Subject: Self-driving carrier for our hospital and shopping sites

We run the goods rounds on several hospital and mall campuses, and staff still push trolleys between buildings. We want a self-driving flatbed carrier with a sensor tower and a head that holds a touch screen. It should drive its rounds alone or follow a member of staff. We need 100 a year. We own the machines and pay for every repair, so one mechanic should change a wheel on site with hand tools in 30 minutes.

It carries 80 kg on a flat bed of at least 850 x 450 mm, no higher than 520 mm. Our lifts and doors allow 1,700 mm of length and 950 mm of width; keep it under 1,500 mm high and 150 kg empty. It must turn round in a 1.8 m corridor and move sideways up to a loading shelf.

Outdoors it meets rain (IP44), 10 degree ramps and 15 mm door sills, fully loaded. We want 2 m/s forward on the level and three hours of rounds per charge. Our charge points are 48 V; rated power should be about 1.7 kW.

The public will be around it. It must stop by itself before steps and kerbs, and on touching someone ahead. A stop button must be in reach from both sides and from behind, and staff must be able to push a dead machine away. People will step on the bumper (800 N) and shove the head (250 N).

We can pay about 20,000 euros each. We understand you are a general machine builder with milling, turning, sheet work, welding, printing, wiring and coating, and with regular suppliers for castings, mouldings, extrusions, forgings, thermoforming, rubber and circuit boards.

## Design

**1. What the ramp, the sill and the public ask**

I budget 120 kg empty, so 200 kg loaded. My sum of the pieces runs nearer 130 kg, so I size the drive for 210 kg.
- Ramp: 210 x 9.81 x sin 10° = 358 N, plus 2% rolling loss, makes 400 N.
- Heaviest wheel with the load centred: the deck's middle lies 137 mm behind the middle of the wheelbase, so a rear wheel takes about 319 + 250 = 570 N.
- Side force at a wheel: 0.7 x 570 = 400 N. Kerb shocks count three times the static load.

**2. Sideways and on the spot: four driven, steered wheels**

Two driven wheels with castors can't move sideways, and each would need 20 N m on the ramp. Roller-rim wheels move sideways, but their small rollers suit neither grit nor sills. I steer all four wheels through ±95° and drive each one. Wheelbase is 1,000 mm and track 680 mm. Spinning needs 56° of steering and sweeps a circle of 1.61 m.

**3. Wheels that climb, hold and come off**

A geared motor beside each wheel would add a gearbox and seals to maintain. I take a direct-drive hub motor in a 200 mm solid tyre.
- Need: 400 N / 4 x 0.1 m = 10 N m. The motor gives 11 N m rated and 25 peak, and runs at up to 250 rpm, or 2.6 m/s.
- A 20 N m spring-applied brake in each hub gives 800 N together, against 358 N on the ramp.
- Side force and weight put about 1.2 kN on a wheel bearing (40 N m over 48 mm, plus its share of 570 N). The 6003 carries 3.25 kN static and the 6004 5.0. With the load on one rear corner (319 + 589 = 908 N) a kerb shock puts 5.2 and 5.5 kN on them: missed. Before release both must be larger, with seats to suit.
- The one-sided bracket is 6061. Its leg, 64 x 15 mm, sees about 44 MPa at the root, or 210 of 240 in that shock.

**4. Steering at standstill**

The steering axis runs through the tyre's middle. Even with all the load on the tyre's edge, turning takes 0.7 x 570 N x 27 mm = 11 N m. A 0.25 N m motor through a 120:1 strain wave set gives 21 N m at about 70% efficiency; the set is rated at 24 N m and 54 peak. Two 32005 tapered bearings, 21 mm apart, take the side force: 104 N m / 21 mm = 5 kN, well within their rating. So the reducer sees torque only. The 25 mm shaft of 42CrMo4 sees 64 MPa at the lower bearing.

**5. Keeping the steering axis upright over sills**

A rigid frame lifts a wheel at every sill. A single swinging arm 98 mm long would tip the steering axis by 31° over the travel. Two equal arms keep it plumb. From the drawn height, travel is 12 mm down and 40 mm up. The spring gives 16 N/mm (4.5 mm wire, 12.5 working coils) and is squeezed by 19 mm there. A 91 kg body puts 224 N on each, which takes 14 mm, so the empty machine stands 5 mm higher. Full load centred on the deck squeezes the rear ones by (224 + 250) / 16 = 30 mm and leaves 29. Stacked over the rear axle it leaves 19, where a spring of 11.8 N/mm would leave 5 and strike its buffer on a sill. The price is a harder ride when empty.

**6. A frame without press tools**

At this price and volume, a moulded or pressed body would have to repay its tools over 100 machines a year. I weld the frame from 30 x 30 x 3 square tube and clothe it in folded aluminium.
- Each long rail of S355 sees 98 N m from payload and 56 from the body at midspan: about 62 MPa, or 186 in a shock.
- The deck is one 5 mm plate, 935 x 528 mm, with its top at 466 mm. It lies on foam, with spacers that hold the foam at 2 mm.
- The battery and most electronics sit low in a welded aluminium tub between the axles. Its side walls cool the servo drives.

**7. A head that people push, a bumper they stand on**

Two 40 x 30 x 3 aluminium posts carry the head and hide its cables. A 250 N push at the brow gives 88 N m per post, about 30 MPa at the upper screw holes. The bumper is a 15 x 30 aluminium bar on two 18 mm steel arms. A person in the middle gives 46 MPa in the arms; at a tip, about 150 MPa.

**8. Stopping before a drop**

Sensors in nose and tail watch the ground 1.2 m beyond the tyres. At 1.8 m/s, 210 kg downhill slows at (800 − 358) / 210 = 2.1 m/s² and stops in 0.91 m, lag included. Faster driving is allowed only forward, while the tilted lidar finds ground 3 m ahead. Sideways the robot creeps at 0.3 m/s over sensors in the outriggers.

Three stop buttons and a rubber safety edge on the bumper trip one safety relay. It cuts the power and shuts the brakes. A key switch with its own 24 V battery lifts them for pushing.

**9. Power and leads**

A 48 V, 30 Ah battery feeds four two-axis drives, each held to 15 A. Braking energy goes into a 300 W resistor, which limits loaded descents on the steepest ramp to about 1 m/s. Each corner has two leads with plugs of different sizes. The wheel's cores run up the hollow steering axis, so steering twists them instead of dragging a loop outside.

**Making**
- Frame tubes: sawn and drilled in jigs, then MIG-welded. Threads are rivet nuts, because a 3 mm wall is thin for tapping.
- Brackets and lugs: laser-cut. Pivot holes are reamed in line after welding.
- Covers, tub, tower and head: laser-cut 5052, folded with reliefs at the bends.
- Corner housings, arms and hubs: milled or turned 6061. Matching bearing seats are cut in one chucking where they must align.
- Shafts and axles: turned 42CrMo4, ground at the seats.
- Side hoods and ears: printed PA12, since their tapered shapes don't fold.
- Bought: motors, reducers, brakes, bearings, dampers, tyres, sensors, drives, battery and plugs.

**Assembly and service**
1. Weld, ream and coat the frame; set its rivet nuts.
2. Build wheels and steering units on the bench, then hang the corners.
3. Bolt on the bumper. Fit out the tub, lift it under the frame and plug in the corners.
4. Fit posts, tower and head, then tail, side covers and deck.
5. Test the stop circuit with the wheels raised.

A wheel comes off by one plug and one axle nut. A whole corner comes off by two plugs and its pivot and damper screws.

**Check against the brief**
- Payload 80 kg: met by the springs and the frame (all of it over the middle of one rail gives (196 + 56) / 154 x 62 = 101 MPa, or 304 of 355 in a shock), missed by the wheel bearings. Stacked on one rear corner, at most three quarters of it rest on that spring: (224 + 25 + 589) / 16 = 52 of 59 mm, so only 7 mm of travel is left there.
- Bed: met, 935 x 528 mm at 466 mm, up to 471 when empty.
- Length and height: met, 1,510 and 1,330 mm, up to 1,335 when empty.
- Width: met, 821 mm straight; at most 888 mm over the tyres when they stand crosswise.
- Mass: met, 120 kg budgeted, and still at 130.
- 1.8 m corridor: met, 1.61 m. Sideways travel: met, slowly.
- 10° ramp: met, 10 of 11 N m.
- 15 mm sills: met slowly, on the level, with the load centred or stacked over the rear axle. In the second case body, 10 kg of overweight and load (224 + 25 + 392 = 641 N) squeeze each rear spring by 40 of its 19 + 40 = 59 mm and leave 19. Lifting both rear wheels over the edge (2 x 711 N x 53 mm = 75 N m, helped by the front wheels' push) then takes about 20 of each motor's 25 N m peak; the front tyres push with 2 x 20 / 0.1 = 400 N and grip with 0.7 x 638 = 447 N. With 80 kg stacked on one rear corner only 7 mm of travel is left and that buffer strikes: missed there. To keep 15 mm the springs need 838 / (59 − 15) = 19 N/mm, and the climb with that load has to be worked out.
- 2 m/s forward: met on the level, 2.6, while the lidar sees ground.
- Three hours: to be tested; 48 V x 30 Ah allows an average draw of 480 W.
- 48 V, about 1.7 kW: met; 4 x 290 + 4 x 100 + 120 = 1,680 W.
- IP44: to be tested.
- Push on the head: met, 30 of about 170 MPa. Step on the bumper: met by calculation, 150 of 225 MPa; the arm welds are to be tested.
- Stop before drops: distance met by calculation, 0.91 of 1.2 m; sensing to be tested.
- Stop on touch: missed at full speed, to be tested at a creep. The edge trips the brakes, but from 2 m/s on the level a loaded machine rolls on about 0.7 m, far more than the edge's 35 mm, so the sensors must slow it near people. Before release that takes safety-rated outdoor laser scanners in nose and tail, which stop the machine before it reaches anyone and let it drive on once the way is clear. Their fields have to be worked out for each speed and for the foot of a ramp, which can look like an obstacle, and they cost money and room.
- Stop buttons: met from both sides, one on each side of the head. From behind it stays open: the one on the tail sits 396 mm up, under the 600 mm that ISO 13850 recommends, and must move higher, on a post.
- Pushing a dead machine: met with the wheels straight, since the key lifts the brakes and 41 N then rolls it, loaded, on the level. Nothing frees the steering, so a machine that dies while spinning can't be pushed straight: missed there. Before release each steering motor needs a hand drive that staff can turn from outside, 56 / 360 x 120 = 19 turns to straight after a spin and 90 / 360 x 120 = 30 from crosswise; it takes room and a seal in the motor case.
- Driving alone and following staff: to be tested; lidar, camera and the antennas in the ears provide for it.
- Wheel change in 30 minutes: to be tested.
- Price: not costed, nor are the hours for 100 a year; both have to be added up before release. Stock tube, folded sheet, no moulds and one corner design used four times serve it; the scanners and the four hand drives add to it.

The model lacks the safety-rated scanners, the steering hand drives, the larger wheel bearings, the stiffer springs and the higher tail button.

design.py (build123d, millimetres) builds the pieces and their assembly, and ends with product, the parts list, where each made piece names the folder of its shop programs. Its other words: bodies: what moves as one, the first standing still; joins: how the copies of a body hold; joints: a tree, each at 0 in the pose drawn; flexible: thin and springy; stops: copies that meet at the end of a range; loops: pins that close a linkage; couples: gears, screws, belts and cables; rolls: how it runs on the floor; springs: their two ends; cables: drawn only; order: each copy with the way it comes from, and how far; show: about six seconds of the product at work; along: threaded on before the wire is fixed; carries: the load of its use; yearly: how many are made in a year; spec: the ratings, loads, sizes and flows of such a product; drives: what moves each axis; tools: tool points with their payload. Part 1 of 5:

FILE: design.py
"""Outdoor transport robot: a flatbed on four sprung, steered hub-motor wheels, with a sensor tower and a head."""

import math

from build123d import *


# ---- Stock and standard parts
# Sheet metal is brushed flat before it is folded, which breaks its cut edges 0.2 to 0.5; the break is not drawn
SKIN, STAY, BRACKET, LUG = 2, 2.5, 3, 5  # sheet gauges
TUBE, TUBE_WALL, TUBE_R = 30, 3, 4
CLEAR = {2.5: 2.9, 3: 3.4, 3.5: 4, 4: 4.5, 5: 5.5, 6: 6.6, 8: 9}  # clearance holes
PITCH = {2.5: 0.45, 3: 0.5, 4: 0.7, 5: 0.8, 6: 1, 8: 1.25}
TAP_DRILL = {3: 2.5, 4: 3.3, 5: 4.2, 6: 5, 8: 6.8, 12: 11, 20: 18.5}  # M12 x 1 and M20 x 1.5
CAP_HEAD = {3: 5.5, 4: 7, 5: 8.5, 6: 10, 8: 13}  # ISO 4762
ACCESS = {6: 12, 8: 13.5}  # holes that let a head through a tube's near wall
BUTTON_HEAD = {2.5: (4.7, 1.4), 3: (5.7, 1.65), 4: (7.6, 2.2), 5: (9.5, 2.75), 6: (10.5, 3.3), 8: (14, 4.4)}  # ISO 7380
CLINCH = {4: (5.4, 7.9, 2), 6: (8.7, 11, 4)}  # shank, body, height
RIVET_NUT = {5: (7, 10, 12, 7), 6: (9, 12, 15, 9), 8: (11, 14, 17, 10)}  # hole, countersunk head, length as set, thread
STANDOFF = {3: 4.2, 4: 7.1}
STANDOFF_LENGTH = 12
B6004, B6003, B6802, B32005 = (20, 27, 42, 12), (17, 22.8, 35, 10), (15, 17.9, 24, 5), (25, 34, 47, 15)  # bore, inner ring, outside, width
PANEL_HOLE = 22.5  # 22 mm panel devices, IEC 60947-5-1
GLAND_THREAD, GLAND_LENGTH = 12, 22
CIRCLIP = {15: (14.3, 1.1, 1), 22: (21, 1.3, 1.2)}  # DIN 471: groove's diameter and width, ring's thickness
LEAD_IN, SEAM, PRESS, SEAL_PRESS, REAM_STOCK, END_FLOAT = 0.5, 0.5, 0.04, 0.2, 0.3, 0.2
DOWEL_PLAY, DOWEL_TRAVEL = 0.02, 0.4  # how much wider than its dowel a slot is, and how much longer than wide
SEAT_FIT, HOUSING_FIT, SPIGOT_PLAY = 0.012, 0.01, 0.05  # m5 on shafts, M7 in housings; a spigot under its bore
ROTOR_FIT, BOND_PLAY, FLOAT_PLAY = 0.005, 0.02, 0.01  # the rotor's thin C3 bearings: k5 on the shaft; the lower one is bonded in the plate, the upper one slides in the case (H7)
AXLE_FIT, COVER_FIT, SHELL_FIT = 0.012, 0.03, 0.025  # g6 on the standing axle; P7 in the turning alloy hub, which still grips its C3 bearings 50 K warmer
RAKE = 14  # the tower's lid and the head's roof and floor rise to the rear
RISE = math.tan(math.radians(RAKE))
SLANT = 1 / math.cos(math.radians(RAKE))
X, Y, Z = Vector(1, 0, 0), Vector(0, 1, 0), Vector(0, 0, 1)
UP_RAKE = Vector(-RISE, 0, 1).normalized()
SIDES = (-1, 1)

# ---- Axes
WHEELBASE, TRACK, WHEEL_R, FRONT_AXLE = 1000, 680, 100, -505
CORNERS = [(-1, -1), (-1, 1), (1, -1), (1, 1)]
CORNER_NAMES = ["front left", "front right", "rear left", "rear right"]
STEER, STEER_STOP, RATIO = 95, 100, 120
DROOP, BUMP = 12, 40  # wheel travel either way from the drawn stance; the empty robot stands up to 5 higher

# ---- Suspension; a corner's origin is on the floor under its steering axis, +y outward
ARM, ARM_ANGLE, ARM_WIDTH, ARM_BOSS = 98, 16, 77.2, 20
ARM_WINDOW = (48, 56, 9)
ARM_Y, ARM_Z = ARM * math.cos(math.radians(ARM_ANGLE)), ARM * math.sin(math.radians(ARM_ANGLE))
LOW_OUT, UP_OUT = (-110, 157), (-97, 247)
LOW_IN, UP_IN = [(y - ARM_Y, z + ARM_Z) for y, z in (LOW_OUT, UP_OUT)]
PIVOT, PIVOT_SHANK, FORK = 10, 9.97, 90  # ISO 7379 shoulder screws
BUSH_D, BUSH_LENGTH, BUSH_FLANGE = 12, 12, 18
PIVOT_WEB, PIVOT_RIM, PIVOT_BEND = 22, 14, 7.5
PIVOT_TIE, PIVOT_GUSSET, GUSSET_ANGLES = 56, 40, (50, 43)  # plates that close the pivot bracket to a box
DAMPER_X, DAMPER_LENGTH, EYE_WIDTH = 70, 172, 9
DAMPER_TOP = (LOW_OUT[0], LOW_OUT[1] + DAMPER_LENGTH)
DAMPER_ROD, DAMPER_TUBE, DAMPER_GUIDE, PISTON, REBOUND_BUFFER = 8, 104, 6, 8, 3
SPRING_D, SPRING_WIRE, SPRING_FOOT, SPRING_FITTED = 32, 4.5, 34, 120
SPRING_FREE, SPRING_COILS = 139, 12.5  # 16 N/mm; in the drawn stance each gives 304 N, 80 more than the empty body needs, and the 7 of preload left at full droop keep even a short one on its seat
SEAT_D, SEAT_HEIGHT, SEAT_RECESS, SEAT_SLOT = 34, 5, (18.2, 1), DAMPER_ROD + 0.3
SPACER_D, SPACER_BORE, SPACER_LENGTH = 16, PIVOT + 0.1, 20

# ---- Steering: heights above the floor, then each piece from its own foot
FORK_TOP, BARREL_Z, BLOCK_Z, PLATE_Z, CASE_Z, LID_Z = 221, 233, 290, 328, 336, 394
FORK_WALL, FORK_WIDTH, FORK_LEG, FORK_END = 15, 64, 34, 36
FORK_ROOT, PILOT_DEPTH, DUCT_D, DUCT_Z = 7, 13, 8, -9  # the duct shuts the wheel's lead in
WHEEL_SOCKET, WHEEL_SOCKET_THREAD, WHEEL_PLUG = (18, 18, 10, 14), (12, 6), (12, 32)  # width, height, reach and drop of its mouth; the plug passes the axle's hole and nut
FLANGE_D, FLANGE_HEIGHT, FLANGE_PCD, FLANGE_PILOT = 68, 11, 50, 30
SEAL_SEAT, SHAFT_SHOULDER, SHAFT_THREAD, SHAFT_NOSE, SHAFT_HEIGHT, SHAFT_BORE = 32, 20, (57, 64), 23, 71, 8
SHAFT_RELIEF, SHAFT_RELIEF_D = 3, 22.8  # DIN 76
STOP_R, STOP_PIN, STOP_SLOT = 29, 6, 8
STOP_ARC = STEER_STOP - math.degrees((STOP_SLOT - STOP_PIN) / 2 / STOP_R)
BARREL_D, BARREL_BODY, NECK_D, BARREL_HEIGHT = 62, 38, 57, 65
BARREL_FLANGE, BARREL_FLANGE_HEIGHT, BARREL_RIB, BARREL_RIB_D, READER_D = 76, 8, (23, 29), 41, 52
FLUTES, FLUTE_D, FLUTE_DEPTH, FLUTE_Z = 20, 16, 1.2, (40, 52)
BARREL_RINGS, RING_WIDTH, RING_DEPTH = (14, 25), 1.5, 0.4
BLOCK_WIDTH, BLOCK_IN, BLOCK_OUT, BLOCK_CHAMFER = FORK - 2 * LUG, 84, 40, 15
BLOCK_HEIGHT = PLATE_Z - BLOCK_Z
BLOCK_PAD, NIPPLE_Z, NIPPLE_LENGTH = (22, 3), 322, 18
BLOCK_BORE, BLOCK_POCKET, BLOCK_POCKET_Y, BLOCK_POCKET_FLOOR, BLOCK_SLOT = 48, (24, 18, 5), -43, 7, 8
BLOCK_BOLTS = [(68 / 2 * math.cos(math.radians(a)), 68 / 2 * math.sin(math.radians(a))) for a in (30, 150, 210, 330)]
CHEEK_FOOT, CHEEK_SEAT, CHEEK_DOWEL, CHEEK_DOWEL_LENGTH = 230, (-58, 309), 8, 20
CHEEK_BOLTS = [(CHEEK_SEAT[0], CHEEK_SEAT[1] + side * 9) for side in SIDES]
CHEEK_DOWELS = [(CHEEK_SEAT[0] + side * 17, CHEEK_SEAT[1]) for side in SIDES]  # the pair carries the camber moment; the cheek has a hole for the first and a slot for the second
WEB, WEBS, WEB_SCREW, WEB_THREAD = (15, 50), [(-74, 260), (-100, 195)], 16, 13  # they tie the two cheeks and their legs together
SPLINE_D, SPLINE_PCD, SPLINE_Z, SPLINE_HEIGHT, CUP_D = 60, 54, 315.5, 6.5, 44  # size 17 strain wave set
CUP_PCD, CUP_DOWEL, CUP_DOWEL_DEPTH, CUP_DOWEL_LENGTH = 16, 4, 8, 12  # the set is ordered with these screw holes and two radial dowel slots in its cup
SPIGOT, PLATE_DOWEL, PLATE_DOWEL_DEPTH, PLATE_DOWELS = 2, 4, 8, [(-35, -28), (35, -70)]  # the plate has a hole for the first dowel and a slot for the second
CASE_WIDTH, CASE_IN, CASE_OUT, CASE_R = 44, 55, 25, 4
CASE_HEIGHT, LID_HEIGHT, LID_STEP, LID_NOTCH = LID_Z - CASE_Z, 7, 2.5, 8
CASE_BOLTS = [(side * 17.5, y) for side in SIDES for y in (CASE_OUT - 4.5, 4.5 - CASE_IN)]
MOTOR_D, MOTOR_GAP_D, MOTOR_Z = 38, 25, (4, 22)
CASE_STEP_D, CASE_BEARING_Z, CASE_FLOOR, BEARING_LIP = 30, 25, 32.5, 21
WAVE_WASHER, WAVE_GAP = (19.5, 23.5, 0.8), 0.6  # it presses on the upper bearing's outer ring
BAY, BAY_Y, CASE_ROOM, CASE_ROOM_Y, LEAD_SLOT = (32, 27, 6.5), -37.5, (32, 72, 6.5), -15, (8, 10)
CASE_GLAND, CASE_GLAND_Z, CORNER_LEAD, LEAD_PITCH = (20, 24, 20), 18, 6, 7  # thread, body and length; it holds two leads
JUNCTION, JUNCTION_Z, JUNCTION_SOCKET = (28, 15, 20), 345, (5, 4)
SIGNAL_PLUG, PHASE_PLUG, TAIL_PLUG_LENGTH, TAIL_PLUG_GRIP = 6, 3.5, 14, 5  # one after another, they pass duct, shaft, tube and bush
ROTOR_Z, ROTOR_BORE, ROTOR_SEAT, ROTOR_TOP, TUBE_BUSH = 313, 11, 17, 372, (12, 2.5, 2)  # the bush's diameter, grip and lip
TUBE_SEAT, BUSH_GAP = (9.03, 30), 1.5  # the cable tube (h9) stands on the floor of a bored seat, so its top leans by 0.3 at most in a gap of 1
GUARD_PLATE, GUARD_NOTCH, GUARD_SCREW_X = (48, 41), (14, 8), 18

# ---- Hub: z runs along the axle, outward from the middle of the tyre
RIM_D, LIP_D, RIM_HALF, HUB_HALF, CAP_D, CAP_TOP_D, CAP_Z, COVER_Z = 148, 154, 19, 23, 112, 100, 38, -32
TYRE_SECTION = [(78, 23), (83, 27), (90, 25.5), (94.5, 17), (96, 6)]  # half of it: radius, z
KNOBS, KNOB_LENGTH = 22, 14  # the tread
MAGNET_D, MAGNET_BORE, STACK_HALF, STATOR_D, COIL_HALF, SLOTS = 132, 121, 14.5, 120, 18, 27
SHELL_STEP_D, BRAKE_ROOM, OUTER_BEARING_Z, HUB_PCD, BRAKE_HUB = 124, 96, 22, 140, (44, 3)  # the brake's hub is a hexagon
HEXAGON_PLAY, HEXAGON_LEAD_IN = 0.1, 1  # with the discs' own lead-in it gathers them from 1.5 off centre
BRAKE_D, BRAKE_BACK, BRAKE_Z, BRAKE_BORE, BRAKE_POSTS = 94, (84, 9), (7, 20), 54, (86, 5)  # the posts keep the discs within 0.5 of the centre
BRAKE_PLATES, DISC_D, DISC_THICK, DISC_PLAY = (3, 2, 2.5), 80, 2.5, 0.1  # armature, middle plate and counter plate
INNER_BEARING_Z, HUB_BOSS_D, HUB_SEAL, COVER_SPIGOT, BEARING_RELIEFS = -27, 52, (28, 4), MAGNET_D - 0.1, (37, 31)
O_RING, O_RING_Z, O_RING_GROOVE = (129, 1.5), -17.2, (129.7, 2)
CLIP_Z, TYRE_STRETCH, STATOR_WEB, WEB_HOLES, TERMINAL = 18.7, 6, 2, (22, 24, 10), (16, 12, 10, -27)
AXLE_END, AXLE_THREAD, AXLE_FLATS, AXLE_COLLAR, AXLE_COLLAR_Z, AXLE_SEAT, AXLE_BORE = -73, 16, 13, 26, -4, 22, 8
AXLE_SHIM, LEAD_BUSH = (22, 1.5), (10, 6)  # DIN 988
KEY, KEY_LENGTH, KEY_Z, AXLE_SLOT = 6, 20, 7.5, (-14, -5)  # DIN 6885; the lead's outlet lies in the collar, clear of every seat

RAIL_Y, RAIL_Z, RAIL_ENDS = 186, 343, (-632, 670)
RAIL_TOP, RAIL_FOOT, FRAME_HALF = RAIL_Z + TUBE / 2, RAIL_Z - TUBE / 2, RAIL_Y + TUBE / 2
DECK_RAIL_Z, DECK_RAIL_ENDS = 444, (-381, 590)
DECK_Z = DECK_RAIL_Z + TUBE / 2
CROSS_LENGTH, CROSS_HOLE_Y = 2 * RAIL_Y - TUBE, 130
FRONT_TUBE_X, CROSS_X = RAIL_ENDS[0] + TUBE / 2, (-405, 405, RAIL_ENDS[1] - TUBE / 2)
DECK_CROSS_X = (DECK_RAIL_ENDS[0] + TUBE / 2, DECK_RAIL_ENDS[1] - TUBE / 2)
OUTRIGGER_X, RAIL_POST_X, POST_HOLE_Z = (-308, 324), 440, 405
TUB_SCREW_X = (-100, 116)
MAST_POST_TOP, MAST_SCREW_Z = 475, (385, 455)
ROD = 13
GUARD_X, GUARD_Y, GUARD_END, ROD_BEND = -624, 343, -572, 35
BUMPER_X, BUMPER_Z, BUMPER_SECTION = -707.5, 333, (15, 30)  # the bright bar behind the rubber safety edge
BUMPER_MIDDLE, BUMPER_END, BUMPER_SWEEP, BUMPER_BEND = 400, 152, 17, 180
EDGE_DEPTH, EDGE_WALL, EDGE_R, EDGE_CHAMBER = 35, 2.5, 6, 9  # the switching strip lies in the chamber on its foot
EDGE_LEAD_Y, EDGE_LEAD_HOLE, EDGE_GLAND_Z = 45, 6, 318
BUMPER_ARM_D, BUMPER_ARM_Y, BUMPER_ARM_Z, BUMPER_FOOT, BUMPER_SCREW = 18, 105, 337, (10, 66, 30), 21
BUMPER_ARM_LENGTH, BUMPER_ARM_THREAD, BUMPER_SINK = RAIL_ENDS[0] - BUMPER_FOOT[0] - BUMPER_X - BUMPER_SECTION[0] / 2, 20, 17.9  # ISO 10642 M8
SLEEVE_D, SLEEVE_X, RAIL_SCREW_X, REAR_RAIL_END = 17, (595, 642), 628, 658

# ---- Deck, side covers and tub
DECK_ENDS, DECK_WIDTH, DECK_THICK, DECK_R = (-335, 600), 528, 5, 70
DECK_EDGE = 0.4  # the chamfer on both edges of its rim; it is cut but not drawn
DECK_TONGUE = (-381.5, 204)  # overhangs the front deck tube and the rails
GASKET, GASKET_FITTED, DECK_GASKET, DECK_SPACER, DECK_END_Y = 3, 2, 22, 10, 110  # foam; spacers limit its squeeze under the deck
DECK_SCREW_X, DECK_SINK = [-185 + 255 * i for i in range(3)], 11.2  # ISO 10642 M5
COVER_Y, COVER_TOP, COVER_FOOT, COVER_ENDS, COVER_INNER, COVER_RETURN = 377, 447, 301, (-380, 415), 204, 18
COVER_DROP = [(-175, 286), (-51, 145), (222, 145), (347, 279)]
COVER_SCREW_Z, COVER_TOP_SCREW_Y, COVER_PROBES = 331, 230, [(-300, 395), (332, 395)]
OUTRIGGER_FLANGE, OUTRIGGER_HOLE, OUTRIGGER_NOSE, OUTRIGGER_SHELF = 32, 20, (316, 342), 255
SKIRT_X, SKIRT_STAY_Z, SKIRT_ROOT, SKIRT_PAD, SKIRT_SCREW = (COVER_DROP[1][0] + COVER_DROP[2][0]) / 2, 250, (90, 35), (260, 50), (30, 230)
TUB_LAP, FLANK_END, FLANK_SCREW_X = RAIL_POST_X + 12, 608, 500  # the tub's side runs on over the rail post, behind the side cover
TUB_END, TUB_Z, WELL_X, WELL_Z = 420, 209, -200, 175
PROBE_GLAND, DRAIN_D, OUTLET_HOOD = (-262, 395), 10, (120, 24, 245, 320)  # the hood's width, depth, foot and top
TUB_WINDOW, TUB_WINDOW_Z = (190, 84, 10), 276
NOSE_X, NOSE_HALF, NOSE_Z = -550, 110, 190
BEARER, BEARER_X = (50, 20), 172
REAR_FLOOR_X = (CROSS_X[1] - TUBE / 2, 725)
BULKHEAD_X, ENTRY, ENTRY_AT = 428, (240, 44, 10), (35, 392)

# ---- Tower; its origin is at the foot of its front
TOWER_AT = Vector(-627, 0, RAIL_TOP + BRACKET)
TOWER_NOSE, TOWER_SHOULDER, TOWER_HALF, TOWER_DEPTH, TOWER_HEIGHT = 93, 71, 206, 241, 263
TOWER_BOLT, TOWER_FLOOR_WINDOW = (45, RAIL_Y), (95, 110)
REAR_FLANGE, REAR_SCREW, TOWER_BACK_Z = 24, 14, (130, 285)
CAP_FLANGE, CAP_FOOT = 20, 231
FOAM_STRIP, MAST_SEAL_RIM, MAST_SEAL_GRIP = (20, 4.5), 6, 0.3
FOAM_HALF, FOAM_LEG = FRAME_HALF + SKIN + SEAM, DECK_RAIL_Z - FOAM_STRIP[0] / 2 - RAIL_TOP  # the foam runs on over the tub's edges, so the gutter above it drains outside them
CAMERA_Z, CAMERA_WINDOW, FINDER_Y, FINDER_WINDOW, TOWER_PROBE_Z = 180, (100, 26), 72, (20, 44), 105
SENSOR_DEPTH, SENSOR_PLATE, BOSS_D, BOSS_Z, CAMERA_SCREW_Y, FINDER_SCREW_Z = 25, (176, 76), 12, 28, 22.5, 15
LIDAR_X, LIDAR_D, LIDAR_BANDS, LIDAR_FINS, LIDAR_SCREW = 71, 126, (21, 59, 25), 60, 32
LIDAR_SLOT_X, LIDAR_SLOT = 205, (32, 14)
LIDAR_SOCKETS = [(-15, 13, 15, 18), (-35, 8, 6, 9)]  # data socket and earthing stud: angle, height, diameter and length
HOOD_DEPTH, PRINT_WALL = 35, 2.5
HOOD_ROOT, HOOD_FACE = (117, 241, 0, 228, 18), (136, 232, 0, 208, 14)  # front, rear, foot at the front, top at the rear, radius
HOOD_SCREWS, VENT_AT, VENT_SCREW = [(142, 25), (142, 170), (222, 190)], (184, 95), 25
MAST, MAST_X, MAST_Y, MAST_Z = (40, 30, 3, 1), CROSS_X[0] - TUBE / 2 - 20, 90, (362, 1040)
MAST_FRONT = MAST_X - MAST[0] / 2
LIDAR_BRACKET_Z, HEAD_BRACKET_Z, HEAD_BRACKET_FLANGE = 623, (915, 1022), 35

# ---- Head; its origin is under its face, level with the chin
HEAD_AT = Vector(-661, 0, 840)
HEAD_HALF, HEAD_DEPTH, BROW, JAW, CHIN, CHIN_HALF, CHIN_X = 207, 270, 322, 140, 73, 92, 36
FACE_HOLES, FACE_HOLES_AT = (104, 81), (-66, 232)
SCREEN, SCREEN_BODY, SCREEN_X = (225, 312), (209, 296, 28), 132
PICTURE, VESA, STRAP_WIDTH = (190, 285), 100, 124  # a 13.5 inch 3:2 panel
KNOB_AT, KNOB_D = (77, 296), 42
RESET_AT, RELEASE_AT = (45, 220), (130, 220)  # the reset button and the brakes' key switch: on the right side, under a second stop button
EAR_DEPTH, EAR_ROOT, EAR_FACE = 35, (158, 269, 173, 490, 12), (177, 262, 179, 471, 9)
WHIP_AT, WHIP_HEIGHT = (220, 219), 167
EAR_SCREWS, EAR_WINDOW, EAR_WINDOW_AT, EAR_CABLE_AT, EAR_CABLE_HOLE = [(186, 215), (186, 335), (254, 290)], (44, 140, 10), (219, 272), (220, 240), 50
HEAD_BACK_Z = (95, 350)
EAVES, DRIP_LIP, HEAD_SEAL = 9, 14, (10, GASKET)  # the roof overhangs the back and turns down behind it; the back's edge presses into foam under it
HELIX, HELIX_AT, HELIX_SOCKET = (27, 56), (220, 394), 12  # upright in the ear's tip, above the metal roof

# ---- Tail; its origin is at the foot of its front
TAIL_AT = Vector(609, 0, 256)
TAIL_HALF, TAIL_END, TAIL_DEPTH, TAIL_BACK, TAIL_HEIGHT = 380, 58, 121, 235, 190
TAIL_SCREWS = [(x, side * y) for side in SIDES for x, y in ((27, 342), (27, 295), (51, 212))]
TAIL_BEAM, TAIL_BEAM_X = (62, 704, 25), 36
TAIL_PANEL_Z, TAIL_PROBE_Y, TAIL_STOP_Y, ISOLATOR_Y, CHARGE_Y = 140, 140, 0, 70, -70
TAIL_LEAD_Z, ISOLATOR_BODY, ISOLATOR_STUD = 378, (40, 32), 10
BUFFER, BUFFER_AT, BUFFER_STUD = (40, 30), (205, 160), 15  # they stand further out than the stop knob and the socket
REAR_RAIL_Y = TAIL_HALF + SLEEVE_D / 2

# ---- Equipment
SHELF, SHELF_THICK, SHELF_SCREW = (200, 370), 4, (88, 173)
FRONT_SHELF_AT, REAR_SHELF_AT = Vector(-310, 0, WELL_Z + STANDOFF_LENGTH), Vector(308, 0, TUB_Z + STANDOFF_LENGTH)
BATTERY, BATTERY_SCREW = (330, 240, 175), (178, 90)
BATTERY_Z = TUB_Z + SKIN + BEARER[1]
COMPUTER, COMPUTER_AT, COMPUTER_SCREWS = (150, 150, 60), (0, -70), [(x, y) for x in (-55, 55) for y in (-83, 83)]
CHASSIS_BOARD, CHASSIS_BOARD_AT = (140, 100), (0, 100)
POWER_BOARD, POWER_BOARD_AT = (150, 110), (0, -105)
BOARD_THICK, BOARD_R, BOARD_HOLE_INSET, BOARD_PROP_INSET = 1.6, 3, 5, 25
CONTACTOR_AT, CONTACTOR_SCREWS = (-55, 120), [(0, -35), (0, 35)]
FUSE, FUSE_AT, FUSE_SCREWS = (30, 60, 28), (-60, 15), [(0, -37), (0, 37)]
CONVERTER, CONVERTER_AT, CONVERTER_SCREWS = (64, 96, 32), (35, 105), [(0, -55), (0, 55)]
RELAY, RELAY_AT, RELAY_SCREWS = (76, 45, 50), (25, -5), [(-45, 0), (45, 0)]
SWITCH, SWITCH_AT, SWITCH_SCREWS = (60, 100, 26), (-475, 0), [(0, -35), (0, 35)]
DROP_Z, TAIL_DROP_Y, SIDE_DROP_Y, DROP_SCREWS, DROP_WINDOW = 300, 105, 320, [(0, -16), (0, 16)], 16
WALL_SOCKET, WALL_PLUG, UNIT_THREAD = (14, 12), (3, 36, 8), 8  # thread and length; how much wider the plug is, its length and grip
STEERING_SOCKET = 12  # the steering lead's thread: neither plug of a drive fits the other's socket
DRIVE, DRIVE_AT, DRIVE_SOCKETS, DRIVE_INLET = (120, 66, 30), (354, 275), {STEERING_SOCKET: (10, 0), WALL_SOCKET[0]: (30, 0)}, (-44, 0)
DRIVE_SCREWS = [(x, side * 24) for x in (-9, 48) for side in SIDES]
CHOPPER, CHOPPER_AT, CHOPPER_SOCKET, CHOPPER_INLET, CHOPPER_SCREWS = (90, 50, 30), (-115, 290), (-25, 0), (-12, 0), [(x, side * 17) for x in (-5, 37) for side in SIDES]
RESISTOR, RESISTOR_X, RESISTOR_SCREWS, THERMAL_GLAND_AT = (60, 215, 30), 595, [(0, -95), (0, 95)], (88, 314)
RESERVE, RESERVE_AT, RESERVE_SOCKET, RESERVE_SCREWS = (110, 52, 40), (60, -155), (35, 10), [(-40, 0), (40, 0)]
POWER_PLUGS = {"battery": (-60, 0), "chopper": (45, 2), "buttons": (-55, 42), "logic": (-37, 42), "torque off": (-14, 42), "link": (10, 42), "converter": (35, 42), "reserve": (54, 42),
               "front left": (-45, -42), "front right": (-15, -42), "rear right": (15, -42), "rear left": (45, -42)}
CHASSIS_PLUGS = {name: (20 * n - 50, y) for y, row in ((40, ("fan", "tower", "right", "tail", "supply", "relay")), (-40, ("switch", "drop", "left", "computer", "battery", "link"))) for n, name in enumerate(row)}
POLE_PITCH = 15.24
ROUTER, FAN, SPEAKER = (116, 94, 30), 60, 62
FLANGE_THICK = 3


# ---- Features

ON = (Align.CENTER, Align.CENTER, Align.MIN)
UNDER = (Align.CENTER, Align.CENTER, Align.MAX)


def at(point, way=Z, across=None):
    """A place at point whose z looks along way."""
    way = Vector(way).normalized()
    return Plane(point, x_dir=across or (Y if abs(way.X) > 0.5 else X - way * way.X), z_dir=way).location


def spots(points, z=0, way=Z):
    return [at((x, y, z), way) for x, y in points]


def behind(place, depth):
    return place * Pos(0, 0, -depth) * Rot(180, 0, 0)


def ring_of(diameter, count, start=0):
    return [(diameter / 2 * math.cos(a), diameter / 2 * math.sin(a)) for a in (math.radians(start + 360 * i / count) for i in range(count))]


def grid_of(x, y):
    return [(i * x, j * y) for i in SIDES for j in SIDES]


def drill(diameter, depth, places):
    """Holes that enter at places and run down their z."""
    with Locations(*places):
        Cylinder(diameter / 2, depth, align=UNDER, mode=Mode.SUBTRACT)


def tap(d, depth, places):
    """Blind tapped holes, drilled three pitches deeper."""
    drill(d, depth, places)
    drill(TAP_DRILL[d], depth + 3 * PITCH[d], places)


def dowel_holes(d, depth, places):
    """Blind holes, reamed past the dowel's end and drilled past the reamer's."""
    drill(d, depth + 1, places)
    drill(d - REAM_STOCK, depth + 2, places)


def dowel_slot(d, place, mate):
    """A dowel's slot at place. It points at the dowel's mate, so that it takes up the scatter of their distance and still bears torque."""
    with BuildSketch() as slot:
        with Locations(place):
            SlotCenterToCenter(DOWEL_TRAVEL, d + DOWEL_PLAY, rotation=math.degrees(math.atan2(place[1] - mate[1], place[0] - mate[0])))
    return slot.sketch.face()


def nut_seats(d, places):
    """Countersunk holes for rivet nuts, through one wall."""
    with Locations(*places):
        CounterSinkHole(RIVET_NUT[d][0] / 2, RIVET_NUT[d][1] / 2, depth=TUBE_WALL, counter_sink_angle=90)


def boss(diameter, height, places):
    with Locations(*places):
        Cylinder(diameter / 2, height, align=ON)


def rounded_box(width, length, radius, height, places, mode=Mode.ADD):
    """A rounded rectangle, extruded from each of places along its z."""
    with BuildSketch(*[Plane(place) for place in places]) as sketch:
        if width == length == 2 * radius:
            Circle(radius)
        elif radius >= min(width, length) / 2:
            SlotOverall(max(width, length), min(width, length), rotation=90 * (length > width))
        else:
            RectangleRounded(width, length, radius)
    for face in sketch.sketch.faces():
        extrude(face, amount=height, mode=mode)


def pocket(width, length, radius, depth, places):
    rounded_box(width, length, radius, -depth, places, Mode.SUBTRACT)


def outline(corners, plane=Plane.XY):
    """The face within corners (x, y) or (x, y, radius)."""
    with BuildSketch(plane) as sketch:
        Polygon(*[corner[:2] for corner in corners], align=None)
        for x, y, radius in (corner for corner in corners if len(corner) > 2):
            fillet(sketch.vertices().sort_by_distance((x, y))[0], radius)
    return sketch.sketch.face()


def turn(section, mode=Mode.ADD):
    """Revolves a section of (radius, z) about z."""
    revolve(outline(section, Plane.XZ), Axis.Z, mode=mode)


def steps(*rows, inside=False):
    """One side of a turned section from rows (diameter, from z, to z), with a lead-in on every standing edge."""
    points, way = [], -1 if inside else 1
    for k, (diameter, z0, z1) in enumerate(rows):
        r = diameter / 2
        stands = [not 0 <= j < len(rows) or way * (r - rows[j][0] / 2) > LEAD_IN for j in (k - 1, k + 1)]
        points += [(r - way * LEAD_IN, z0), (r, z0 + LEAD_IN)] if stands[0] else [(r, z0)]
        points += [(r, z1 - LEAD_IN), (r - way * LEAD_IN, z1)] if stands[1] else [(r, z1)]
    return points


def housing(bearing):
    return bearing[2] - HOUSING_FIT


def annulus(bore, outside, z0, z1):
    return [(bore / 2, z0), (outside / 2, z0), (outside / 2, z1), (bore / 2, z1)]


def flat(corners):
    return Face(Wire.make_polygon(corners))


def inward(face, a, b):
    """The way from the edge a to b into its face."""
    way = face.normal_at().cross(b - a).normalized()
    return way if face.is_inside((a + b) / 2 + way * 0.1, 1e-3) else -way


def sides_of(corners):
    corners = [Vector(corner) for corner in corners]
    return list(zip(corners, corners[1:] + corners[:1]))


def inset(corners, gaps):
    """A wall's outline with each edge moved in by its gap."""
    face = flat(corners)
    lines = [(a + inward(face, a, b) * gap, b - a) for (a, b), gap in zip(sides_of(corners), gaps)]
    return [p + u * ((q - p).cross(v).dot(u.cross(v)) / u.cross(v).length ** 2) for (p, u), (q, v) in zip(lines[-1:] + lines, lines)]


def on_line(edges, origin, along):
    return [(a, b) for a, b in edges if all((p - origin).cross(along).length < 1e-3 for p in (a, b))]


def fold(gauge, out, base, *flanges, radius=None):
    """Folded sheet; the inner radius is one gauge unless it is given. base: the outer face of the first wall, drawn to sharp corners and looking toward out; flanges: (number of the wall it hangs on, outer face)."""
    walls = [base] + [corners for _, corners in flanges]
    whole = [flat(corners) for corners in walls]
    faces, normals, folds = list(whole), [Vector(out).normalized()], []
    for child, (parent, corners) in enumerate(flanges, 1):
        (a, b), (c, d) = next((edge, shared) for edge in sides_of(corners) for shared in on_line(sides_of(walls[parent]), edge[0], (edge[1] - edge[0]).normalized()))
        back, on, along = inward(whole[parent], c, d), inward(whole[child], a, b), (b - a).normalized()
        normals.append(on.cross(back.cross(normals[parent])))
        angle, hollow = math.radians((-back).get_angle(on)), on.dot(normals[parent]) > 0
        setback = ((radius or gauge) + (0 if hollow else gauge)) * math.tan(angle / 2)
        ends = sorted([a, b, *[end for end in (c, d) if min((end - a).length, (end - b).length) < 6 * gauge]], key=along.dot)
        p, q = ends[0] - along * (gauge + 2 * setback), ends[-1] + along * (gauge + 2 * setback)  # with a relief at each end
        for wall, way in ((parent, back), (child, on)):
            faces[wall] = faces[wall].cut(flat([p - way * 0.01, q - way * 0.01, q + way * setback, p + way * setback])).faces().sort_by(SortBy.AREA)[-1]
        folds.append((parent, child, a + back * setback, a + on * setback, along, angle))
    for face, normal in zip(faces, normals):
        extrude(face, amount=gauge, dir=-normal)
    for parent, child, start, end, along, angle in folds:
        spans = [sorted((p - origin).dot(along) for edge in on_line([(e @ 0, e @ 1) for e in faces[wall].edges()], origin, along) for p in edge) for wall, origin in ((parent, start), (child, end))]
        first, last = max(span[0] for span in spans), min(span[-1] for span in spans)
        n, m = normals[parent], normals[child]
        bow = (end - start).length / 2 * math.tan(angle / 4) * math.copysign(1, (start - end).dot(n))
        middle, across = (start + end) / 2 + (n + m).normalized() * bow, (n + m).normalized()
        arcs = [Edge.make_three_point_arc(*[p + along * first - v * depth for p, v in ((start, n), (middle, across), (end, m))]) for depth in (0, gauge)]
        extrude(Face(Wire([arcs[0], Edge.make_line(arcs[0] @ 1, arcs[1] @ 1), arcs[1], Edge.make_line(arcs[1] @ 0, arcs[0] @ 0)])), amount=last - first, dir=along)


def strip(gauge, out, path, half):
    """A strip of width 2 x half along y, folded along path (x, z)."""
    walls = [[(a[0], -half, a[1]), (b[0], -half, b[1]), (b[0], half, b[1]), (a[0], half, a[1])] for a, b in zip(path, path[1:])]
    fold(gauge, out, walls[0], *enumerate(walls[1:]))


def wrap(gauge, out, path, top):
    """Upright walls on z = 0, folded along path (x, y); top gives their height at x."""
    walls = [[(*a, 0), (*b, 0), (*b, top(b[0])), (*a, top(a[0]))] for a, b in zip(path, path[1:])]
    fold(gauge, out, walls[0], *enumerate(walls[1:]))


def box_section(width, height, wall, radius, plane):
    with BuildSketch(plane) as sketch:
        RectangleRounded(width, height, radius)
        if radius > wall:
            RectangleRounded(width - 2 * wall, height - 2 * wall, radius - wall, mode=Mode.SUBTRACT)
        else:
            Rectangle(width - 2 * wall, height - 2 * wall, mode=Mode.SUBTRACT)
    return sketch.sketch


def frame_tube(plane, start, end):
    extrude(box_section(TUBE, TUBE, TUBE_WALL, TUBE_R, plane.offset(start)), amount=end - start)


def hexagon(across_flats, z, height, mode=Mode.ADD):
    with BuildSketch(Plane.XY.offset(z)) as sketch:
        RegularPolygon(across_flats / 2, 6, major_radius=False)
    extrude(sketch.sketch, amount=height, mode=mode)


# ---- Frame: MIG-welded from square tube; its threads are rivet nuts

TOWER_BOLT_X = TOWER_AT.X + TOWER_BOLT[0]
DECK_END_NUTS = spots([(0, side * DECK_END_Y) for side in SIDES], TUBE / 2)
RAIL_NUTS = [at((x, TUBE / 2, 0), Y) for x in (*OUTRIGGER_X, *TUB_SCREW_X)]
DECK_NUTS = spots([(x, 0) for x in DECK_SCREW_X], TUBE / 2)
FLANK_NUTS = [at((FLANK_SCREW_X, side * TUBE / 2, 0), Y * side) for side in SIDES]
CROSS_NUTS = spots([(0, side * CROSS_HOLE_Y) for side in SIDES], TUBE / 2)
MAST_NUTS = [at((-TUBE / 2, 0, z - RAIL_TOP), -X) for z in MAST_SCREW_Z]
BEAM_NUTS = spots([(x - TAIL_BEAM_X, y) for x, y in TAIL_SCREWS])
BUMPER_SCREW_Y = [side * BUMPER_ARM_Y + k * BUMPER_SCREW for side in SIDES for k in SIDES]


def make_long_rail():
    with BuildPart() as rail:
        frame_tube(Plane.YZ, *RAIL_ENDS)
        nut_seats(5, RAIL_NUTS)
        nut_seats(8, [at((TOWER_BOLT_X, 0, side * TUBE / 2), Z * side) for side in SIDES])  # the one that comes to lie below drains the rail
    return rail.part


def make_deck_rail():
    with BuildPart() as rail:
        frame_tube(Plane.YZ, DECK_RAIL_ENDS[0] + BRACKET, DECK_RAIL_ENDS[1] - BRACKET)
        nut_seats(5, DECK_NUTS + FLANK_NUTS)
    return rail.part


def make_rail_cap():
    """Welded all round on a deck rail's end and ground flush, so that no water gets into the rail or through it"""
    with BuildPart() as cap:
        rounded_box(TUBE, TUBE, TUBE_R, BRACKET, [Location()])
    return cap.part


def make_cross_tube():
    with BuildPart() as tube:
        frame_tube(Plane.ZX, -CROSS_LENGTH / 2, CROSS_LENGTH / 2)
        nut_seats(5, CROSS_NUTS)
    return tube.part


def make_deck_tube():
    with BuildPart() as tube:
        frame_tube(Plane.ZX, -CROSS_LENGTH / 2, CROSS_LENGTH / 2)
        drill(5, TUBE_WALL, spots([(0, 0)], -TUBE / 2, -Z))  # vent
        nut_seats(5, DECK_END_NUTS)
    return tube.part


def make_front_tube():
    with BuildPart() as tube:
        frame_tube(Plane.ZX, -CROSS_LENGTH / 2, CROSS_LENGTH / 2)
        entries = [at((TUBE / 2, y, 0), X) for y in BUMPER_SCREW_Y]
        drill(CLEAR[8], TUBE, entries)
        drill(ACCESS[8], TUBE_WALL, entries)
    return tube.part


POST_LENGTH, POST_HOLE = DECK_RAIL_Z - RAIL_Z - TUBE, at((0, TUBE / 2, POST_HOLE_Z - RAIL_TOP), Y)
SLEEVE_LENGTH, SLEEVE_BORE = SLEEVE_X[1] - SLEEVE_X[0], ROD + 0.5


def make_deck_post():
    with BuildPart() as post:
        frame_tube(Plane.XY, 0, POST_LENGTH)
        nut_seats(5, [POST_HOLE])
    return post.part


def make_rail_post():
    with BuildPart() as post:
        frame_tube(Plane.XY, 0, POST_LENGTH)
        drill(CLEAR[6], TUBE, [POST_HOLE])
        drill(SLEEVE_BORE, TUBE_WALL, [POST_HOLE])  # the rear rail passes this wall, and is screwed to the other
    return post.part


def make_mast_post():
    with BuildPart() as post:
        frame_tube(Plane.XY, 0, MAST_POST_TOP - RAIL_TOP)
        nut_seats(6, MAST_NUTS)
    return post.part


BEAM_TOP = TAIL_AT.Z + TAIL_HEIGHT - SKIN


def make_tail_post():
    with BuildPart() as post:
        frame_tube(Plane.XY, 0, BEAM_TOP - BRACKET - RAIL_TOP)
        drill(5, TUBE_WALL, [at((TUBE / 2, 0, TUBE), X)])  # vent
    return post.part


def make_tail_beam():
    width, length, height = TAIL_BEAM
    with BuildPart() as beam:
        strip(BRACKET, -X, [(-width / 2, -height), (-width / 2, 0), (width / 2, 0), (width / 2, -height)], length / 2)
        nut_seats(5, BEAM_NUTS)
    return beam.part


LOW_PIVOT, HIGH_PIVOT = Vector(0, *LOW_IN), Vector(0, *UP_IN)
PIVOT_UP = (HIGH_PIVOT - LOW_PIVOT).normalized()
PIVOT_OUT = PIVOT_UP.cross(X)
RAIL_INNER, RAIL_OUTER = RAIL_Y - TUBE / 2 - TRACK / 2, FRAME_HALF - TRACK / 2


def make_pivot_bracket():
    """The channel under the rail that carries both inner pivots of a corner."""
    low, high, up, out = LOW_PIVOT, HIGH_PIVOT, PIVOT_UP, PIVOT_OUT
    web = [low - out * PIVOT_WEB - up * PIVOT_RIM, high - out * PIVOT_WEB + up * (RAIL_FOOT - high.Z)]
    rim = [Vector(0, RAIL_INNER, RAIL_TOP - TUBE_R), Vector(0, RAIL_INNER, RAIL_FOOT), Vector(0, RAIL_OUTER - TUBE_R, RAIL_FOOT), high + out * (PIVOT_RIM + 4), low + out * PIVOT_RIM - up * 6, low + out * 6 - up * PIVOT_RIM]
    with BuildPart() as bracket:
        fold(LUG, -out, [p + X * side * FORK / 2 for side in SIDES for p in web[::side]], *[(0, [p + X * side * FORK / 2 for p in web + rim]) for side in SIDES], radius=PIVOT_BEND)
        drill(PIVOT, FORK, [at((FORK / 2, *pivot), X) for pivot in (LOW_IN, UP_IN)])
    return bracket.part


def make_pivot_plate(length):
    """Welded between the bracket's flanges; its origin is the middle of its upper end, and its lower corners clear the bends."""
    with BuildPart() as plate:
        Box(FORK - 2 * LUG, length, LUG, align=(Align.CENTER, Align.MAX, Align.MAX))
        chamfer(plate.edges().filter_by(Axis.Z).group_by(Axis.Y)[0], PIVOT_BEND + 1)
    return plate.part


TIE_ON = Pos((LOW_PIVOT + HIGH_PIVOT) / 2 + PIVOT_UP * PIVOT_TIE / 2 + PIVOT_OUT * (PIVOT_RIM - LUG)) * Rot(Y.get_angle(PIVOT_UP), 0, 0)
GUSSETS_ON = [Pos(0, RAIL_OUTER - 2 * LUG, RAIL_FOOT) * Rot(GUSSET_ANGLES[0], 0, 0), Pos(0, RAIL_INNER, RAIL_Z) * Rot(GUSSET_ANGLES[1], 0, 0) * Pos(0, 0, LUG)]


def make_damper_lug():
    """Its origin is the damper's top eye; x runs outward."""
    root, rim = FRAME_HALF - TRACK / 2 - DAMPER_TOP[0], 11
    foot, top = RAIL_FOOT - DAMPER_TOP[1], RAIL_TOP - DAMPER_TOP[1]
    with BuildPart() as lug:
        extrude(outline([(root, foot), (-rim / 2, -rim, rim), (rim, -rim, rim - 1), (rim, rim, rim), (root, top - TUBE_R)]), amount=LUG, dir=Z)
        drill(PIVOT, LUG, spots([(0, 0)], LUG))
    return lug.part


GUARD_LEGS = (GUARD_Y - RAIL_Y + TUBE / 2, GUARD_END - GUARD_X)
REAR_RAIL_ROOT = RAIL_Y - TUBE / 2 + TUBE_WALL
REAR_RAIL_LEGS, REAR_RAIL_THREAD = (REAR_RAIL_Y - REAR_RAIL_ROOT, REAR_RAIL_END - RAIL_POST_X), 18


def bent_rod(first, second):
    """A rod that runs out along y and turns along x."""
    with BuildLine() as path:
        FilletPolyline((0, 0), (0, first), (second, first), radius=ROD_BEND)
    with BuildSketch(Plane.XZ) as section:
        Circle(ROD / 2)
    sweep(section.sketch, path.line)


def make_front_guard():
    with BuildPart() as guard:
        bent_rod(*GUARD_LEGS)
    return guard.part


def make_rear_rail():
    with BuildPart() as rail:
        bent_rod(*REAR_RAIL_LEGS)
        tap(6, REAR_RAIL_THREAD, [at((0, 0, 0), -Y)])
        drill(5, ROD, [at((RAIL_SCREW_X - RAIL_POST_X, REAR_RAIL_LEGS[0] - ROD / 2, 0), -Y)])
    return rail.part


def make_rail_sleeve():
    with BuildPart() as sleeve:
        turn(steps((SLEEVE_D, 0, SLEEVE_LENGTH)) + [(SLEEVE_BORE / 2, SLEEVE_LENGTH), (SLEEVE_BORE / 2, 0)])
        drill(CLEAR[5], SLEEVE_D / 2, [at((SLEEVE_D / 2, 0, RAIL_SCREW_X - SLEEVE_X[0]), X)])
    return sleeve.part


def bumper_path():
    """The bumper's centre line: its ends and the two corners between them."""
    sweep_angle = math.radians(BUMPER_SWEEP)
    tangent = BUMPER_BEND * math.tan(sweep_angle / 2)
    corner = BUMPER_MIDDLE / 2 + tangent
    end = ((BUMPER_END + tangent) * math.sin(sweep_angle), corner + (BUMPER_END + tangent) * math.cos(sweep_angle))
    return [Vector(end[0], -end[1]), Vector(0, -corner), Vector(0, corner), Vector(*end)]


def bumper_start():
    """Across the bumper's left end; x points forward."""
    start, corner = bumper_path()[:2]
    return Plane(start, x_dir=Z.cross(corner - start), z_dir=corner - start)


def along_bumper(section):
    with BuildLine() as path:
        FilletPolyline(*bumper_path(), radius=BUMPER_BEND)
    sweep(section, path.line)


BAR_SCREWS = [at((-BUMPER_SECTION[0] / 2, side * BUMPER_ARM_Y, BUMPER_ARM_Z - BUMPER_Z), -X) for side in SIDES]


def make_bumper():
    with BuildPart() as bumper:
        with BuildSketch(bumper_start()) as section:
            Rectangle(*BUMPER_SECTION)
        along_bumper(section.sketch)
        with Locations(*BAR_SCREWS):
            CounterSinkHole(CLEAR[8] / 2, BUMPER_SINK / 2, BUMPER_SECTION[0], 90)
        drill(EDGE_LEAD_HOLE, BUMPER_SECTION[0], [at((BUMPER_SECTION[0] / 2, EDGE_LEAD_Y, 0), X)])
    return bumper.part


def make_safety_edge():
    """A hollow rubber profile, open at its ends; a push of some 5 mm closes the sealed switching strip in it, which is not drawn"""
    foot, half = BUMPER_SECTION[0] / 2, BUMPER_SECTION[1] / 2
    nose, web, inner = foot + EDGE_DEPTH, foot + EDGE_WALL + EDGE_CHAMBER, half - EDGE_WALL
    with BuildPart() as edge:
        with BuildSketch(bumper_start()) as section:
            add(outline([(foot, -half), (nose, -half, EDGE_R), (nose, half, EDGE_R), (foot, half)]))
            for start, end, radius in ((foot + EDGE_WALL, web, 1), (web + EDGE_WALL, nose - EDGE_WALL, EDGE_R - EDGE_WALL)):
                with Locations(((start + end) / 2, 0)):
                    RectangleRounded(end - start, 2 * inner, radius, mode=Mode.SUBTRACT)
        along_bumper(section.sketch)
    return edge.part


def make_bumper_arm():
    with BuildPart() as arm:
        boss(BUMPER_ARM_D, BUMPER_ARM_LENGTH, [Location()])
        tap(8, BUMPER_ARM_THREAD, [at((0, 0, 0), -Z)])
    return arm.part


def make_bumper_foot():
    with BuildPart() as foot:
        Box(*BUMPER_FOOT)
        drill(8, BUMPER_FOOT[0], [at((BUMPER_FOOT[0] / 2, side * BUMPER_SCREW, 0), X) for side in SIDES])
    return foot.part


# ---- Tub: TIG-welded from aluminium sheet, which cools the drives
# Its seams are sealed, and its rim and the bulkhead's edges are bedded on sealant against rails, rail posts and cross tubes; the sealant is not drawn

TUB_PATH = [(-TUB_END, RAIL_FOOT), (-TUB_END, WELL_Z), (WELL_X, WELL_Z), (WELL_X, TUB_Z), (TUB_END, TUB_Z), (TUB_END, RAIL_FOOT)]

SHELF_FEET = [at((shelf.X + x, y, shelf.Z - STANDOFF_LENGTH)) for shelf in (FRONT_SHELF_AT, REAR_SHELF_AT) for x, y in grid_of(*SHELF_SCREW)]
OUTLET = at((TUB_END, 0, TUB_WINDOW_Z + 15), X)
TUB_SCREWS = [(x, RAIL_Z) for x in TUB_SCREW_X]
OUTRIGGER_SCREWS = [(x, z) for x in OUTRIGGER_X for z in (RAIL_Z, POST_HOLE_Z)]
SKIRT_SCREWS = [(SKIRT_X + side * SKIRT_SCREW[0], SKIRT_SCREW[1]) for side in SIDES]
DRAINS = [at((x, y, z), -Z) for x, y, z in ((15 - TUB_END, 0, WELL_Z), (WELL_X - 15, 0, WELL_Z), (TUB_END - 15, 0, TUB_Z))]
NOSE_DRAIN = at((NOSE_X + 15, 0, NOSE_Z), -Z)
CHOPPER_ON, RESERVE_ON = at((TUB_END - SKIN, *CHOPPER_AT), -X, -Y), Pos(*RESERVE_AT, TUB_Z + SKIN)
NOSE_DROP_ON = at((NOSE_X + SKIN, 0, DROP_Z), X, Z)
EDGE_GLAND, THERMAL_GLAND = at((NOSE_X, EDGE_LEAD_Y, EDGE_GLAND_Z), -X), at((TUB_END, *THERMAL_GLAND_AT), X)


def through(place, points):
    """Where the screws or sockets of a unit that stands at place come out behind its sheet."""
    return [place * spot for spot in spots(points, -SKIN, -Z)]


def drive_on(i, y, way):
    """A corner drive on a side wall, with its sockets toward the corner."""
    return at((i * DRIVE_AT[0], y, DRIVE_AT[1]), way, X * i)


def make_tub_floor():
    with BuildPart() as floor:
        strip(SKIN, -X, TUB_PATH, FRAME_HALF)
        pocket(*TUB_WINDOW, SKIN, [at((-TUB_END, 0, TUB_WINDOW_Z), -X)])
        drill(STANDOFF[4], SKIN, [foot * Pos(0, 0, SKIN) for foot in SHELF_FEET])
        pocket(3, 40, 1.5, SKIN, [OUTLET * Pos(9 * i, 0) for i in range(-5, 6)])  # air outlet
        drill(DRAIN_D, SKIN, DRAINS)
        drill(GLAND_THREAD + 0.5, SKIN, [THERMAL_GLAND])
        drill(CLEAR[4], SKIN, through(CHOPPER_ON, CHOPPER_SCREWS) + through(RESERVE_ON, RESERVE_SCREWS))
        drill(WALL_SOCKET[0] + 0.5, SKIN, through(CHOPPER_ON, [CHOPPER_SOCKET]))
    return floor.part


def make_outlet_hood():
    """Keeps the wheels' spray off the air outlet; open below"""
    width, depth, foot, top = OUTLET_HOOD
    back, under = TUB_END + depth, top - SKIN - SEAM
    with BuildPart() as hood:
        fold(SKIN, X, [(back, side * width / 2, z) for side in SIDES for z in (foot, top)[::side]],
             *[(0, [(x, side * width / 2, z) for x, z in ((back, foot), (back, under), (TUB_END, under), (TUB_END, foot))]) for side in SIDES],
             (0, [(x, side * width / 2, top) for side in SIDES for x in (back, TUB_END)[::side]]))
    return hood.part


def make_tub_side():
    step, top = DECK_RAIL_ENDS[0], DECK_Z - 1
    with BuildPart() as side:
        extrude(outline([(-TUB_END, RAIL_TOP), *[(x, z, 4) for x, z in TUB_PATH[1:-1]], (TUB_END, RAIL_FOOT, 4), (TUB_LAP, RAIL_FOOT, 4), (TUB_LAP, top), (step, top), (step, RAIL_TOP)], Plane.XZ), amount=SKIN, dir=Y)
        drill(ROD + 1, SKIN, [at((RAIL_POST_X, SKIN, POST_HOLE_Z), Y)])
        drill(CLEAR[5], SKIN, [at((x, SKIN, z), Y) for x, z in TUB_SCREWS + OUTRIGGER_SCREWS])
        drill(GLAND_THREAD + 0.5, SKIN, [at((PROBE_GLAND[0], SKIN, PROBE_GLAND[1]), Y)])
        for end in SIDES:
            drill(CLEAR[4], SKIN, through(drive_on(end, SKIN, Y), DRIVE_SCREWS))
            for size, point in DRIVE_SOCKETS.items():
                drill(size + 0.5, SKIN, through(drive_on(end, SKIN, Y), [point]))
        drill(CLINCH[4][0], SKIN, [at((x, SKIN, z), Y) for x, z in SKIRT_SCREWS])
    return side.part


def make_nose_box():
    top, gap = RAIL_TOP - SEAM, SKIN + SEAM
    with BuildPart() as box:
        fold(SKIN, -Z, [(NOSE_X, -NOSE_HALF, NOSE_Z), (-TUB_END, -NOSE_HALF, NOSE_Z), (-TUB_END, NOSE_HALF, NOSE_Z), (NOSE_X, NOSE_HALF, NOSE_Z)],
             *[(0, [(x, side * NOSE_HALF, z) for x, z in ((NOSE_X + gap, NOSE_Z), (-TUB_END, NOSE_Z), (-TUB_END, top), (NOSE_X + gap, top))]) for side in SIDES],
             (0, [(NOSE_X, -NOSE_HALF, NOSE_Z), (NOSE_X, NOSE_HALF, NOSE_Z), (NOSE_X, NOSE_HALF, top), (NOSE_X, -NOSE_HALF, top)]))
        drill(CLEAR[4], SKIN, spots([(SWITCH_AT[0] + x, SWITCH_AT[1] + y) for x, y in SWITCH_SCREWS], NOSE_Z + SKIN))
        drill(CLEAR[3], SKIN, through(NOSE_DROP_ON, DROP_SCREWS))
        drill(DROP_WINDOW, SKIN, [NOSE_DROP_ON])
        drill(DRAIN_D, SKIN, [NOSE_DRAIN])
        drill(GLAND_THREAD + 0.5, SKIN, [EDGE_GLAND])
    return box.part


BEARER_NUTS = spots([(BATTERY_SCREW[0] - BEARER_X, side * BATTERY_SCREW[1]) for side in SIDES], BEARER[1])


def make_battery_bearer():
    width, height = BEARER
    with BuildPart() as bearer:
        strip(BRACKET, -X, [(-width / 2, 0), (-width / 2, height), (width / 2, height), (width / 2, 0)], FRAME_HALF - TUBE)
        nut_seats(6, BEARER_NUTS)
    return bearer.part


def board_holes(size):
    return grid_of(size[0] / 2 - BOARD_HOLE_INSET, size[1] / 2 - BOARD_HOLE_INSET) + [(0, side * (size[1] / 2 - BOARD_PROP_INSET)) for side in SIDES]


def shifted(points, by):
    return [(x + by[0], y + by[1]) for x, y in points]


FRONT_SHELF_SCREWS = shifted(COMPUTER_SCREWS, COMPUTER_AT)
REAR_SHELF_SCREWS = shifted(CONTACTOR_SCREWS, CONTACTOR_AT) + shifted(FUSE_SCREWS, FUSE_AT) + shifted(CONVERTER_SCREWS, CONVERTER_AT) + shifted(RELAY_SCREWS, RELAY_AT)
CHASSIS_BOARD_FEET, POWER_BOARD_FEET = shifted(board_holes(CHASSIS_BOARD), CHASSIS_BOARD_AT), shifted(board_holes(POWER_BOARD), POWER_BOARD_AT)


def equipment_shelf(screws, feet):
    with BuildPart() as shelf:
        rounded_box(*SHELF, 6, SHELF_THICK, [Location()])
        drill(CLEAR[4], SHELF_THICK, spots(grid_of(*SHELF_SCREW), SHELF_THICK))
        drill(4, SHELF_THICK, spots(screws, SHELF_THICK))
        drill(STANDOFF[3], SHELF_THICK, spots(feet, SHELF_THICK))
    return shelf.part


def make_front_shelf():
    return equipment_shelf(FRONT_SHELF_SCREWS, CHASSIS_BOARD_FEET)


def make_rear_shelf():
    return equipment_shelf(REAR_SHELF_SCREWS, POWER_BOARD_FEET)


ENTRY_ON = at((BULKHEAD_X + SKIN, *ENTRY_AT), X)
RESISTOR_ON = at((RESISTOR_X, 0, RAIL_TOP), -Z)
REAR_FLOOR_SCREWS = [(x, side * CROSS_HOLE_Y) for x in CROSS_X[1:] for side in SIDES]


def make_rear_floor():
    with BuildPart() as floor:
        rounded_box(REAR_FLOOR_X[1] - REAR_FLOOR_X[0], CROSS_LENGTH - 2, 5, SKIN, spots([(sum(REAR_FLOOR_X) / 2, 0)]))
        drill(CLEAR[5], SKIN, spots(REAR_FLOOR_SCREWS, SKIN))
        drill(CLEAR[4], SKIN, spots(shifted(RESISTOR_SCREWS, (RESISTOR_X, 0)), SKIN))
    return floor.part


def make_bulkhead():
    """Shuts the electronics off from the tail, which is open below."""
    foot = RAIL_TOP + SKIN
    with BuildPart() as wall:
        strip(SKIN, -Z, [(REAR_FLOOR_X[0], foot), (BULKHEAD_X + SKIN, foot), (BULKHEAD_X + SKIN, DECK_Z)], CROSS_LENGTH / 2 - SEAM)
        drill(CLEAR[5], SKIN, spots(REAR_FLOOR_SCREWS[:2], foot + SKIN))
        pocket(*ENTRY, SKIN, [ENTRY_ON])
    return wall.part


# ---- Deck and side covers

DECK_SCREWS = [(x, side * y) for x, y in (*[(x, RAIL_Y) for x in DECK_SCREW_X], (DECK_CROSS_X[0], DECK_END_Y)) for side in SIDES]
DECK_RESTS = DECK_SCREWS + [(DECK_CROSS_X[1], side * DECK_END_Y) for side in SIDES]
OUTRIGGER_NUTS = [at((0, COVER_Y - SKIN, COVER_SCREW_Z), Y), at((0, COVER_TOP_SCREW_Y, COVER_TOP - SKIN))]
SIDE_DROP_ON = at((0, SIDE_DROP_Y, OUTRIGGER_NOSE[0] + BRACKET))
SIDE_DROP_SCREWS = [SIDE_DROP_ON * spot for spot in spots(DROP_SCREWS, -BRACKET, -Z)]


def make_deck():
    with BuildPart() as deck:
        rounded_box(DECK_ENDS[1] - DECK_ENDS[0], DECK_WIDTH, DECK_R, DECK_THICK, spots([(sum(DECK_ENDS) / 2, 0)]))
        rounded_box(2 * (DECK_ENDS[0] - DECK_TONGUE[0]), 2 * DECK_TONGUE[1], 5, DECK_THICK, spots([(DECK_ENDS[0], 0)]))
        with Locations(*spots(DECK_SCREWS, DECK_THICK)):
            CounterSinkHole(CLEAR[5] / 2, DECK_SINK / 2, counter_sink_angle=90)
    return deck.part


def make_deck_gasket():
    """A frame on the deck's tubes, with a bar on the bulkhead's edge"""
    front, rear = DECK_CROSS_X
    with BuildPart() as gasket:
        rounded_box(rear - front + DECK_GASKET, 2 * RAIL_Y + DECK_GASKET, 3, GASKET, spots([((front + rear) / 2, 0)]))
        for start, end in ((front, BULKHEAD_X), (BULKHEAD_X, rear)):
            pocket(end - start - DECK_GASKET, 2 * RAIL_Y - DECK_GASKET, 3, GASKET, spots([((start + end) / 2, 0)], GASKET))
        drill(DECK_SPACER - 0.5, GASKET, spots(DECK_RESTS, GASKET))
    return gasket.part
